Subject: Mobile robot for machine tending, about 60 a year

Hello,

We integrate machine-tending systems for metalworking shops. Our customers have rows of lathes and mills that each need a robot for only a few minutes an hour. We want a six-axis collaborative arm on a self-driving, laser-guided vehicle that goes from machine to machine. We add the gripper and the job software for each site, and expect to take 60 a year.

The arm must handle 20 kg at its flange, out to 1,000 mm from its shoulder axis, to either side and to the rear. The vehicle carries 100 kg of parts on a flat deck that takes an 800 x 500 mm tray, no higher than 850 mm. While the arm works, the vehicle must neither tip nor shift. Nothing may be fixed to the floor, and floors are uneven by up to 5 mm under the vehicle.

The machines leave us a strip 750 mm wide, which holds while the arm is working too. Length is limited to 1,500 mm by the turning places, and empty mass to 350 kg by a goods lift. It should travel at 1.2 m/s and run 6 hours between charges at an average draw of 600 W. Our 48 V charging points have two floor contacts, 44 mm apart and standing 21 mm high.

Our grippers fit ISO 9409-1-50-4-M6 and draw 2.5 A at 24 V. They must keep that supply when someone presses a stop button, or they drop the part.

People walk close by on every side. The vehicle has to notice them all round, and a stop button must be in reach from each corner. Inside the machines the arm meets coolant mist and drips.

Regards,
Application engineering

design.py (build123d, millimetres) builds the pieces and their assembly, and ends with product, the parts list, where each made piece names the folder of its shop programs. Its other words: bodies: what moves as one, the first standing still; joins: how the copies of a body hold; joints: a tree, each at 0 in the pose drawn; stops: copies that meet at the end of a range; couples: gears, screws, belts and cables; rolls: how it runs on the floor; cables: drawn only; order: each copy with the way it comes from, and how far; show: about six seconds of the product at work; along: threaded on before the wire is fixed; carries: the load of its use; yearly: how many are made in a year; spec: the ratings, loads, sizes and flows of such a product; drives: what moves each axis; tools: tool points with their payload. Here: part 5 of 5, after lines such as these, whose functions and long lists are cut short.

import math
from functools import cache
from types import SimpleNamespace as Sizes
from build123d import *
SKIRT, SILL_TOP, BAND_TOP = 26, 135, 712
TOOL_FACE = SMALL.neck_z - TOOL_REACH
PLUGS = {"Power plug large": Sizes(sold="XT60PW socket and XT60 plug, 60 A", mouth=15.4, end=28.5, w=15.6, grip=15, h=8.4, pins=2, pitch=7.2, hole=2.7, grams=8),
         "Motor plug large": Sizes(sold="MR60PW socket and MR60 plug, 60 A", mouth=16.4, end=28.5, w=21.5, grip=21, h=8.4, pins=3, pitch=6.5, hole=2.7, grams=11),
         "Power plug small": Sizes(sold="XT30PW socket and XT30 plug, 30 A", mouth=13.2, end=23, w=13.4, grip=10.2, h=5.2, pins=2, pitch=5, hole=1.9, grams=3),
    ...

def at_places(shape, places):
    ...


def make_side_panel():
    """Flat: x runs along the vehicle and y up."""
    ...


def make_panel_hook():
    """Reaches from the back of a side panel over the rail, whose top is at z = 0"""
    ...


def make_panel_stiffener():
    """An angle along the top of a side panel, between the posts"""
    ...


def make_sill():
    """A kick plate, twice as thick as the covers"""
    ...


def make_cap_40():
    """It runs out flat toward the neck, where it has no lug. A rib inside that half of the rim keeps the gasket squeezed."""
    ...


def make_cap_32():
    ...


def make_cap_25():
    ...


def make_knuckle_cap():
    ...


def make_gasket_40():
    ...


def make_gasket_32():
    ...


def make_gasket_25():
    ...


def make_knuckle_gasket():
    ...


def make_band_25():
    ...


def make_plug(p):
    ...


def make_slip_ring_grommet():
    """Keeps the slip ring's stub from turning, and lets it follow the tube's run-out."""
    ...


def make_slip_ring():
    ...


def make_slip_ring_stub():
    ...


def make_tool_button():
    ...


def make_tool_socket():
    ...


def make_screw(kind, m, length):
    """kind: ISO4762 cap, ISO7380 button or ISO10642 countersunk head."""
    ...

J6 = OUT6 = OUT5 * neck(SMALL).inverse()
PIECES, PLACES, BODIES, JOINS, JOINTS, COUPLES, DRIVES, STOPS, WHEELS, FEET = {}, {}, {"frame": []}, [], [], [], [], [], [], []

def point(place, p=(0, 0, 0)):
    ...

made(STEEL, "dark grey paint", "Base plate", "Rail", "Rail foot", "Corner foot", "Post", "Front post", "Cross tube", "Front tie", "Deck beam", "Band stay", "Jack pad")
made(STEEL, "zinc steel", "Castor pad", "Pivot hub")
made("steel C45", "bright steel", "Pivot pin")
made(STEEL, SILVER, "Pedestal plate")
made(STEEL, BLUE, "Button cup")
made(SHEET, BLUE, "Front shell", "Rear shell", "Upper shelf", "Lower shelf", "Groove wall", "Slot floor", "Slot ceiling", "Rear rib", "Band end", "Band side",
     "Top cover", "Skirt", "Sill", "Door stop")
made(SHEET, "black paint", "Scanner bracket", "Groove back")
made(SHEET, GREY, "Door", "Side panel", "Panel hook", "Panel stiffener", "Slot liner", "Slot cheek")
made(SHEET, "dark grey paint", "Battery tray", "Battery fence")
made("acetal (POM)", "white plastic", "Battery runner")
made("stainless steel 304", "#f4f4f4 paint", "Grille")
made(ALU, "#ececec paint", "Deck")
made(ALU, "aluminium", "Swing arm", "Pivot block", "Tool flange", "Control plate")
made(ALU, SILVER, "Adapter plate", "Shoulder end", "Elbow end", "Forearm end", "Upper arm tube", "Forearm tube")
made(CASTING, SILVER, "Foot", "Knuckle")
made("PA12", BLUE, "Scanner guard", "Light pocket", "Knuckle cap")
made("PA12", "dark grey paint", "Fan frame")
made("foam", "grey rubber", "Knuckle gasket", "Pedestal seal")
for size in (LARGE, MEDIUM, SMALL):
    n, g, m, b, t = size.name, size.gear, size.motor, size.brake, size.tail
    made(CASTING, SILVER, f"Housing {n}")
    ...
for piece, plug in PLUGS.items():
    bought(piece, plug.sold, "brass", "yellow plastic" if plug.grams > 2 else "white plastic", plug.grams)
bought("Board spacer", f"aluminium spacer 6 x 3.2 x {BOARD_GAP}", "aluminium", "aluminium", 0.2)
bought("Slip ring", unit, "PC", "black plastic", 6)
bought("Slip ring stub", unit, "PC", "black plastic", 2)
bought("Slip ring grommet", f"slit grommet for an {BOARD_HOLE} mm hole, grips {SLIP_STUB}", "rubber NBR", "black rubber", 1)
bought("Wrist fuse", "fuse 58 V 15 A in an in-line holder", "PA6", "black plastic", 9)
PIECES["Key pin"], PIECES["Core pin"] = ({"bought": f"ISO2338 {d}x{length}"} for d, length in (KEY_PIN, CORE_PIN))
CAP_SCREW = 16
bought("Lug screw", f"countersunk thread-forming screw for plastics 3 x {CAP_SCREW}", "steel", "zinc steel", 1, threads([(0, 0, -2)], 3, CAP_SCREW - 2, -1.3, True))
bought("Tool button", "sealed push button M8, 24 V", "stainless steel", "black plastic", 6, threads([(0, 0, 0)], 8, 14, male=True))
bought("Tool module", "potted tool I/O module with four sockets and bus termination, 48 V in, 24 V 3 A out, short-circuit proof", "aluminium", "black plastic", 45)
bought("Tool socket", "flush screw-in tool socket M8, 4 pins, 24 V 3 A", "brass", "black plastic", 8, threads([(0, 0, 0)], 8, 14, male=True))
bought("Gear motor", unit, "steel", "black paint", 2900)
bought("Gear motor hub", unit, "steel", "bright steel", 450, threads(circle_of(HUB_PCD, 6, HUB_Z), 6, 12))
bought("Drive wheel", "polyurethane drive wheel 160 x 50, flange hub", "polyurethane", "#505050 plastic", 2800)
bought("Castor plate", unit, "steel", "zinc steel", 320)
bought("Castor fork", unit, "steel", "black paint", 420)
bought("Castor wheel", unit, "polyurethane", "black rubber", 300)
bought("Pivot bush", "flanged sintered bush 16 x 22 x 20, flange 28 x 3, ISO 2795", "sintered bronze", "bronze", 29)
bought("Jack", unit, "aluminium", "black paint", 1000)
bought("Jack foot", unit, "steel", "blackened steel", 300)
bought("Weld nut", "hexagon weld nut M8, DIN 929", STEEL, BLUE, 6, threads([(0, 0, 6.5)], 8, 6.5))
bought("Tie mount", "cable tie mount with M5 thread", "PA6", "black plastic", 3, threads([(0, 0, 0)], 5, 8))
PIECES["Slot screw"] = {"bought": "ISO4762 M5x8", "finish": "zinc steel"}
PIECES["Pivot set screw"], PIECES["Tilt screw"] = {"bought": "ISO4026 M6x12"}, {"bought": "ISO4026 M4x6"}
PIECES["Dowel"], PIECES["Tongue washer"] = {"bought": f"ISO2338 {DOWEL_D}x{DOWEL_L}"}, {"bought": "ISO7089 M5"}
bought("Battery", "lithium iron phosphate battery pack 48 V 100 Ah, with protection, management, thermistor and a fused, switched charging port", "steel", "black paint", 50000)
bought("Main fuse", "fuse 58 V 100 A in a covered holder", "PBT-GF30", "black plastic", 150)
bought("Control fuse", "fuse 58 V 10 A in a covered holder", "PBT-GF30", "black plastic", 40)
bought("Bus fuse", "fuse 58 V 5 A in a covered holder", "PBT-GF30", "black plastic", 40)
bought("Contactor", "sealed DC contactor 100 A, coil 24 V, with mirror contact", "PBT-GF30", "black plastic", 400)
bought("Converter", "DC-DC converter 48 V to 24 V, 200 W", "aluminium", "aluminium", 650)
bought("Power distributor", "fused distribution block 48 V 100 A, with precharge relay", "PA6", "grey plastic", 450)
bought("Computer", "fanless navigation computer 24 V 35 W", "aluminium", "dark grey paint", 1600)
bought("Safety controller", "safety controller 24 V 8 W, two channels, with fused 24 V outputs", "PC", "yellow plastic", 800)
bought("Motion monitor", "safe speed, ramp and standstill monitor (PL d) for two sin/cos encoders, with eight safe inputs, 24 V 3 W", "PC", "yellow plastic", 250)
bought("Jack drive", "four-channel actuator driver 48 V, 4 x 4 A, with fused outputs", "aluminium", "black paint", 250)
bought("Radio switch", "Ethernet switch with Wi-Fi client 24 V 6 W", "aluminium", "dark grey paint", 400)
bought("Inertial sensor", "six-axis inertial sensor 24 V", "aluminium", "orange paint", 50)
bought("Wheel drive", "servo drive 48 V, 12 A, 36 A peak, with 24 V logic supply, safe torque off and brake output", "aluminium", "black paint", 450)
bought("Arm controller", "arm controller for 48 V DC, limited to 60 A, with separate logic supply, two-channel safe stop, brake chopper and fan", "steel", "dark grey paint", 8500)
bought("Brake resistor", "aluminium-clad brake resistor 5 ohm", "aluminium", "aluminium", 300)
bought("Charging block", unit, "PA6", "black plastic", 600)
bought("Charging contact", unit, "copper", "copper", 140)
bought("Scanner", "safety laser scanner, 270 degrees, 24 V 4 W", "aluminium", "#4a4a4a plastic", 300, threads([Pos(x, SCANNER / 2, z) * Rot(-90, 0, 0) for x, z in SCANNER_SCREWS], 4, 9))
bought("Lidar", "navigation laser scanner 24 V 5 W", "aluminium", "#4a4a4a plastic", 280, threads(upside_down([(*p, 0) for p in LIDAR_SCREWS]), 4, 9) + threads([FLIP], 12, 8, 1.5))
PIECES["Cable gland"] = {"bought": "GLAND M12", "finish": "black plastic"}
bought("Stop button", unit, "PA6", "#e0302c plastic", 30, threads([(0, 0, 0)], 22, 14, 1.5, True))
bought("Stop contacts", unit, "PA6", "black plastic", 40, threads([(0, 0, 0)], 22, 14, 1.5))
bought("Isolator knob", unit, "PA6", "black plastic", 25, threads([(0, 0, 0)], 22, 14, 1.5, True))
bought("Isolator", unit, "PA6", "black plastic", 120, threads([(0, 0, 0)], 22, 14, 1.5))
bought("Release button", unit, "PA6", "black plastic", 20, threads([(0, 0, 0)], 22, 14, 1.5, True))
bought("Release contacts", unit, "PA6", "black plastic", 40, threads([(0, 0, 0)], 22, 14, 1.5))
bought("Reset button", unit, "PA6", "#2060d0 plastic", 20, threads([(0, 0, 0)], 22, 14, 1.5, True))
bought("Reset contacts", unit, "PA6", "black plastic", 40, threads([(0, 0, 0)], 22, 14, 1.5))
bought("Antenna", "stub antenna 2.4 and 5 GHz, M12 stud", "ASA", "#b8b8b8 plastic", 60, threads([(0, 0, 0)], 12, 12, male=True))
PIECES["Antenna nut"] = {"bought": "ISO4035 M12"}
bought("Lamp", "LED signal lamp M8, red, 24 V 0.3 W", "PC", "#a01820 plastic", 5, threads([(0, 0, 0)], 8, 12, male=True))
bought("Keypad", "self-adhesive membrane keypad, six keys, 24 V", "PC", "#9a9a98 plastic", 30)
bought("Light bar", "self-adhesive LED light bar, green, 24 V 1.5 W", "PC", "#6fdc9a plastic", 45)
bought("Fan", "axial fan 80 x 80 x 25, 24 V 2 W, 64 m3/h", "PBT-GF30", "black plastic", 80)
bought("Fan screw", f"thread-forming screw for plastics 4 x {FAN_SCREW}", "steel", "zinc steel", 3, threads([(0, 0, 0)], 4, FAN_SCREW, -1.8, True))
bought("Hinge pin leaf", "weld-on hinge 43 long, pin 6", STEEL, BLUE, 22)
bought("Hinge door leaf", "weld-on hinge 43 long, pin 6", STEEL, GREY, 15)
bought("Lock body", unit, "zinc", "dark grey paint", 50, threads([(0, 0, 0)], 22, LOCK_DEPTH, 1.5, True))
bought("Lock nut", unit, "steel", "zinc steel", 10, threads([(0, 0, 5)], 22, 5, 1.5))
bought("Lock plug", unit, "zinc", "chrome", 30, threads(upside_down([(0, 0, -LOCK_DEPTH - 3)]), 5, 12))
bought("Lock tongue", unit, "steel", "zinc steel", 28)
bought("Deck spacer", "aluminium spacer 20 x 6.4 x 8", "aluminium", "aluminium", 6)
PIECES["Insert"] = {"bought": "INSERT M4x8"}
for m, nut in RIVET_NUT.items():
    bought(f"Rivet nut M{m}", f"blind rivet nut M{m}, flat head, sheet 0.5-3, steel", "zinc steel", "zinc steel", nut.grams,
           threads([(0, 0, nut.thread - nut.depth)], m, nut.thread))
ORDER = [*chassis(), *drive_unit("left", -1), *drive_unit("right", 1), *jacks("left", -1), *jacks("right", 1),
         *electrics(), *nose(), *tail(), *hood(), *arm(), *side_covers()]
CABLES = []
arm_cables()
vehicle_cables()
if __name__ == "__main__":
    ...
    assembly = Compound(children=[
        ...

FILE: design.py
        *at_places(make_slip_ring(), PLACES["Slip ring"]),  # Slip ring
        *at_places(make_slip_ring_stub(), PLACES["Slip ring stub"]),  # Slip ring stub
        *at_places(make_slip_ring_grommet(), PLACES["Slip ring grommet"]),  # Slip ring grommet
        *at_places(make_plug(PLUGS["Motor plug small"]), PLACES["Motor plug small"]),  # Motor plug small
        *at_places(make_plug(PLUGS["Power plug small"]), PLACES["Power plug small"]),  # Power plug small
        *at_places(make_band_25(), PLACES["Band 25"]),  # Band 25
        *at_places(make_tool_button(), PLACES["Tool button"]),  # Tool button
        *at_places(make_tool_socket(), PLACES["Tool socket"]),  # Tool socket
        *at_places(make_gasket_40(), PLACES["Gasket 40"]),  # Gasket 40
        *at_places(make_cap_40(), PLACES["Cap 40"]),  # Cap 40
        *at_places(make_screw("ISO10642", 3, CAP_SCREW), PLACES["Lug screw"]),  # Lug screw
        *at_places(make_gasket_32(), PLACES["Gasket 32"]),  # Gasket 32
        *at_places(make_cap_32(), PLACES["Cap 32"]),  # Cap 32

        *at_places(make_gasket_25(), PLACES["Gasket 25"]),  # Gasket 25
        *at_places(make_cap_25(), PLACES["Cap 25"]),  # Cap 25
        *at_places(make_knuckle_gasket(), PLACES["Knuckle gasket"]),  # Knuckle gasket
        *at_places(make_knuckle_cap(), PLACES["Knuckle cap"]),  # Knuckle cap
        *at_places(make_side_panel(), PLACES["Side panel"]),  # Side panel
        *at_places(make_panel_hook(), PLACES["Panel hook"]),  # Panel hook
        *at_places(make_panel_stiffener(), PLACES["Panel stiffener"]),  # Panel stiffener
        *at_places(make_sill(), PLACES["Sill"]),  # Sill
    ])

product = {
    "name": "Mobile manipulator, 20 kg arm on a 100 kg vehicle",
    "yearly": 60,
    "pieces": PIECES, "bodies": BODIES, "joins": JOINS, "joints": JOINTS, "stops": STOPS, "couples": COUPLES,
    # Ranges are those of the joints alone: the controller keeps the links off each other and off the vehicle, and the upper arm 100 away from the rear stop buttons
    # A brake stop of the shoulder from full speed leans with 1060 for a quarter of a second: over a flank and with more than 10 kg, its processors hold it
    # to 60 degrees a second downward, and that stop tilts the vehicle by 0.05 degrees. One of the base (410 N m) asks a friction of 0.42 of the soles' 0.7.
    "drives": DRIVES,  # rated with the reducers at 65% efficiency, and 70% in the wrist
    "tools": [{"on": "Tool flange-1", "at": point(OUT6, (0, 0, TOOL_FACE)), "payload_kg": 20}],
    "rolls": {"along": [0, -1, 0], "wheels": WHEELS},
    "carries": [{"on": ["Deck-1"], "newtons": 981}],
    # Rails
    #   48 V, 100 A: battery (100 Ah) - main fuse - isolator - two contactors in series - distributor; 16 mm2 silicone. The floor contacts are dead until docked, and charge at 40 A.
    #   48 V, 40 A and 60 A peak: distributor - arm controller - drive boards J1 to J3 in a chain; 4 mm2 cores. The resistor takes braking energy.
    #   48 V, 15 A: on from J3 through the fuse in the knuckle - drive boards J4 to J6; 2.5 mm2 cores.
    #   48 V, 2 x 36 A peak: distributor - wheel drives. 48 V, 4 x 4 A peak: distributor - jack drive.
    #   48 V, 10 A, ahead of the contactors and so never stopped: control fuse - converter, precharge relay, and the arm controller's logic.
    #   48 V, 5 A, standing likewise: bus fuse - arm controller - boards J1 to J6 - slip ring - tool module. Its 3.3 A run in 3 x 0.25 mm2 (violet), three 2 A
    #   contacts of each plug and three ways of the slip ring. Behind a 0.5 A fuse each board makes 24 V for its brake and 3.3 V for its processors and encoders.
    #   24 V, 8 A: converter - safety controller, computer, and from these the motion monitor, the wheel drives' logic and brakes (yellow), scanners, radio,
    #   lights, lamp and fan.
    #   The precharge relay passes 1 A at most; the safety controller closes it before the contactors, and reads back all three.
    # Loads and inputs
    #   Joint motors, 50 A peak at base and shoulder, 43 A at the elbow and 20 A in the wrists: the bridge (three orange cores, 4 or 1.5 mm2) and thermistor
    #   input (white) of their own board. Joint brakes: its two switches in series (black). Both encoders: both its processors (grey).
    #   The bus cable (green) carries CAN and both torque-off lines. Tool socket and buttons: the tool module (grey).
    #   Wheel motors and brakes (orange) and encoders (green): their wheel drive. Their second, safe encoders (yellow): the motion monitor.
    #   Jack motors (grey): the jack drive, which passes their contacts through to the motion monitor (yellow).
    #   Lidar, inertial sensor, keypad, light bars, lamp and fan: the computer.
    # Stops, all through the safety controller (yellow)
    #   Four safety scanners (black), whose fields overlap all round and reach to the skin: arm and wheels ramp down and stand under power. The motion monitor
    #   picks the fields by the wheels' speed, and watches ramp and standstill; if either fails, it acts as a stop button does.
    #   Reset button: needed after a stop button, and after anyone has come within 300 of the skin. Nothing starts until all fields have been clear for 2 s.
    #   Jacks: the arm leaves the deck's outline only with four feet loaded, the wheels turn only with four feet up and the elbow above the vehicle, and the jacks run only with the fields clear.
    #   Four stop buttons (two channels each): ramp down, close the brakes, and then open both contactors and both torque-off lines of the bus.
    #   Brake release button, hold to run: with the motors dead it closes the second line only, and the joint chosen on the keypad is let go in short pulses.
    #   With a flat battery, the wheel brakes are freed by their levers and the jacks wound up by their hexagons, behind the side panels.
    "cables": CABLES,
    "order": ORDER,
    "show": [{"move": {"shoulder": 35}, "seconds": 0.5},  # brings the elbow back above the vehicle
             {"move": {"roll": 400}, "seconds": 0.7},
             {"move": dict.fromkeys(FEET, SKIRT), "seconds": 1.8},
             {"move": {"base": 90, "shoulder": 70, "elbow": -10, "wrist 1": 30, "wrist 2": 40, "wrist 3": 180}, "seconds": 1.5},
             {"move": {"wrist 2": 0, "wrist 3": 360}, "seconds": 0.9},
             {"move": {"base": -10, "shoulder": 56, "elbow": 25, "wrist 1": 9, "wrist 3": 180}, "seconds": 1.4},
             {"move": {"base": 0, "shoulder": 0, "elbow": 0, "wrist 1": 0, "wrist 3": 0}, "seconds": 1.1}],
    "spec": {"grams": 318000,
             "volts": 48, "watts": 600, "run_hours": 6, "mates": [["Tool flange-1", "PCD 50"]]},
}
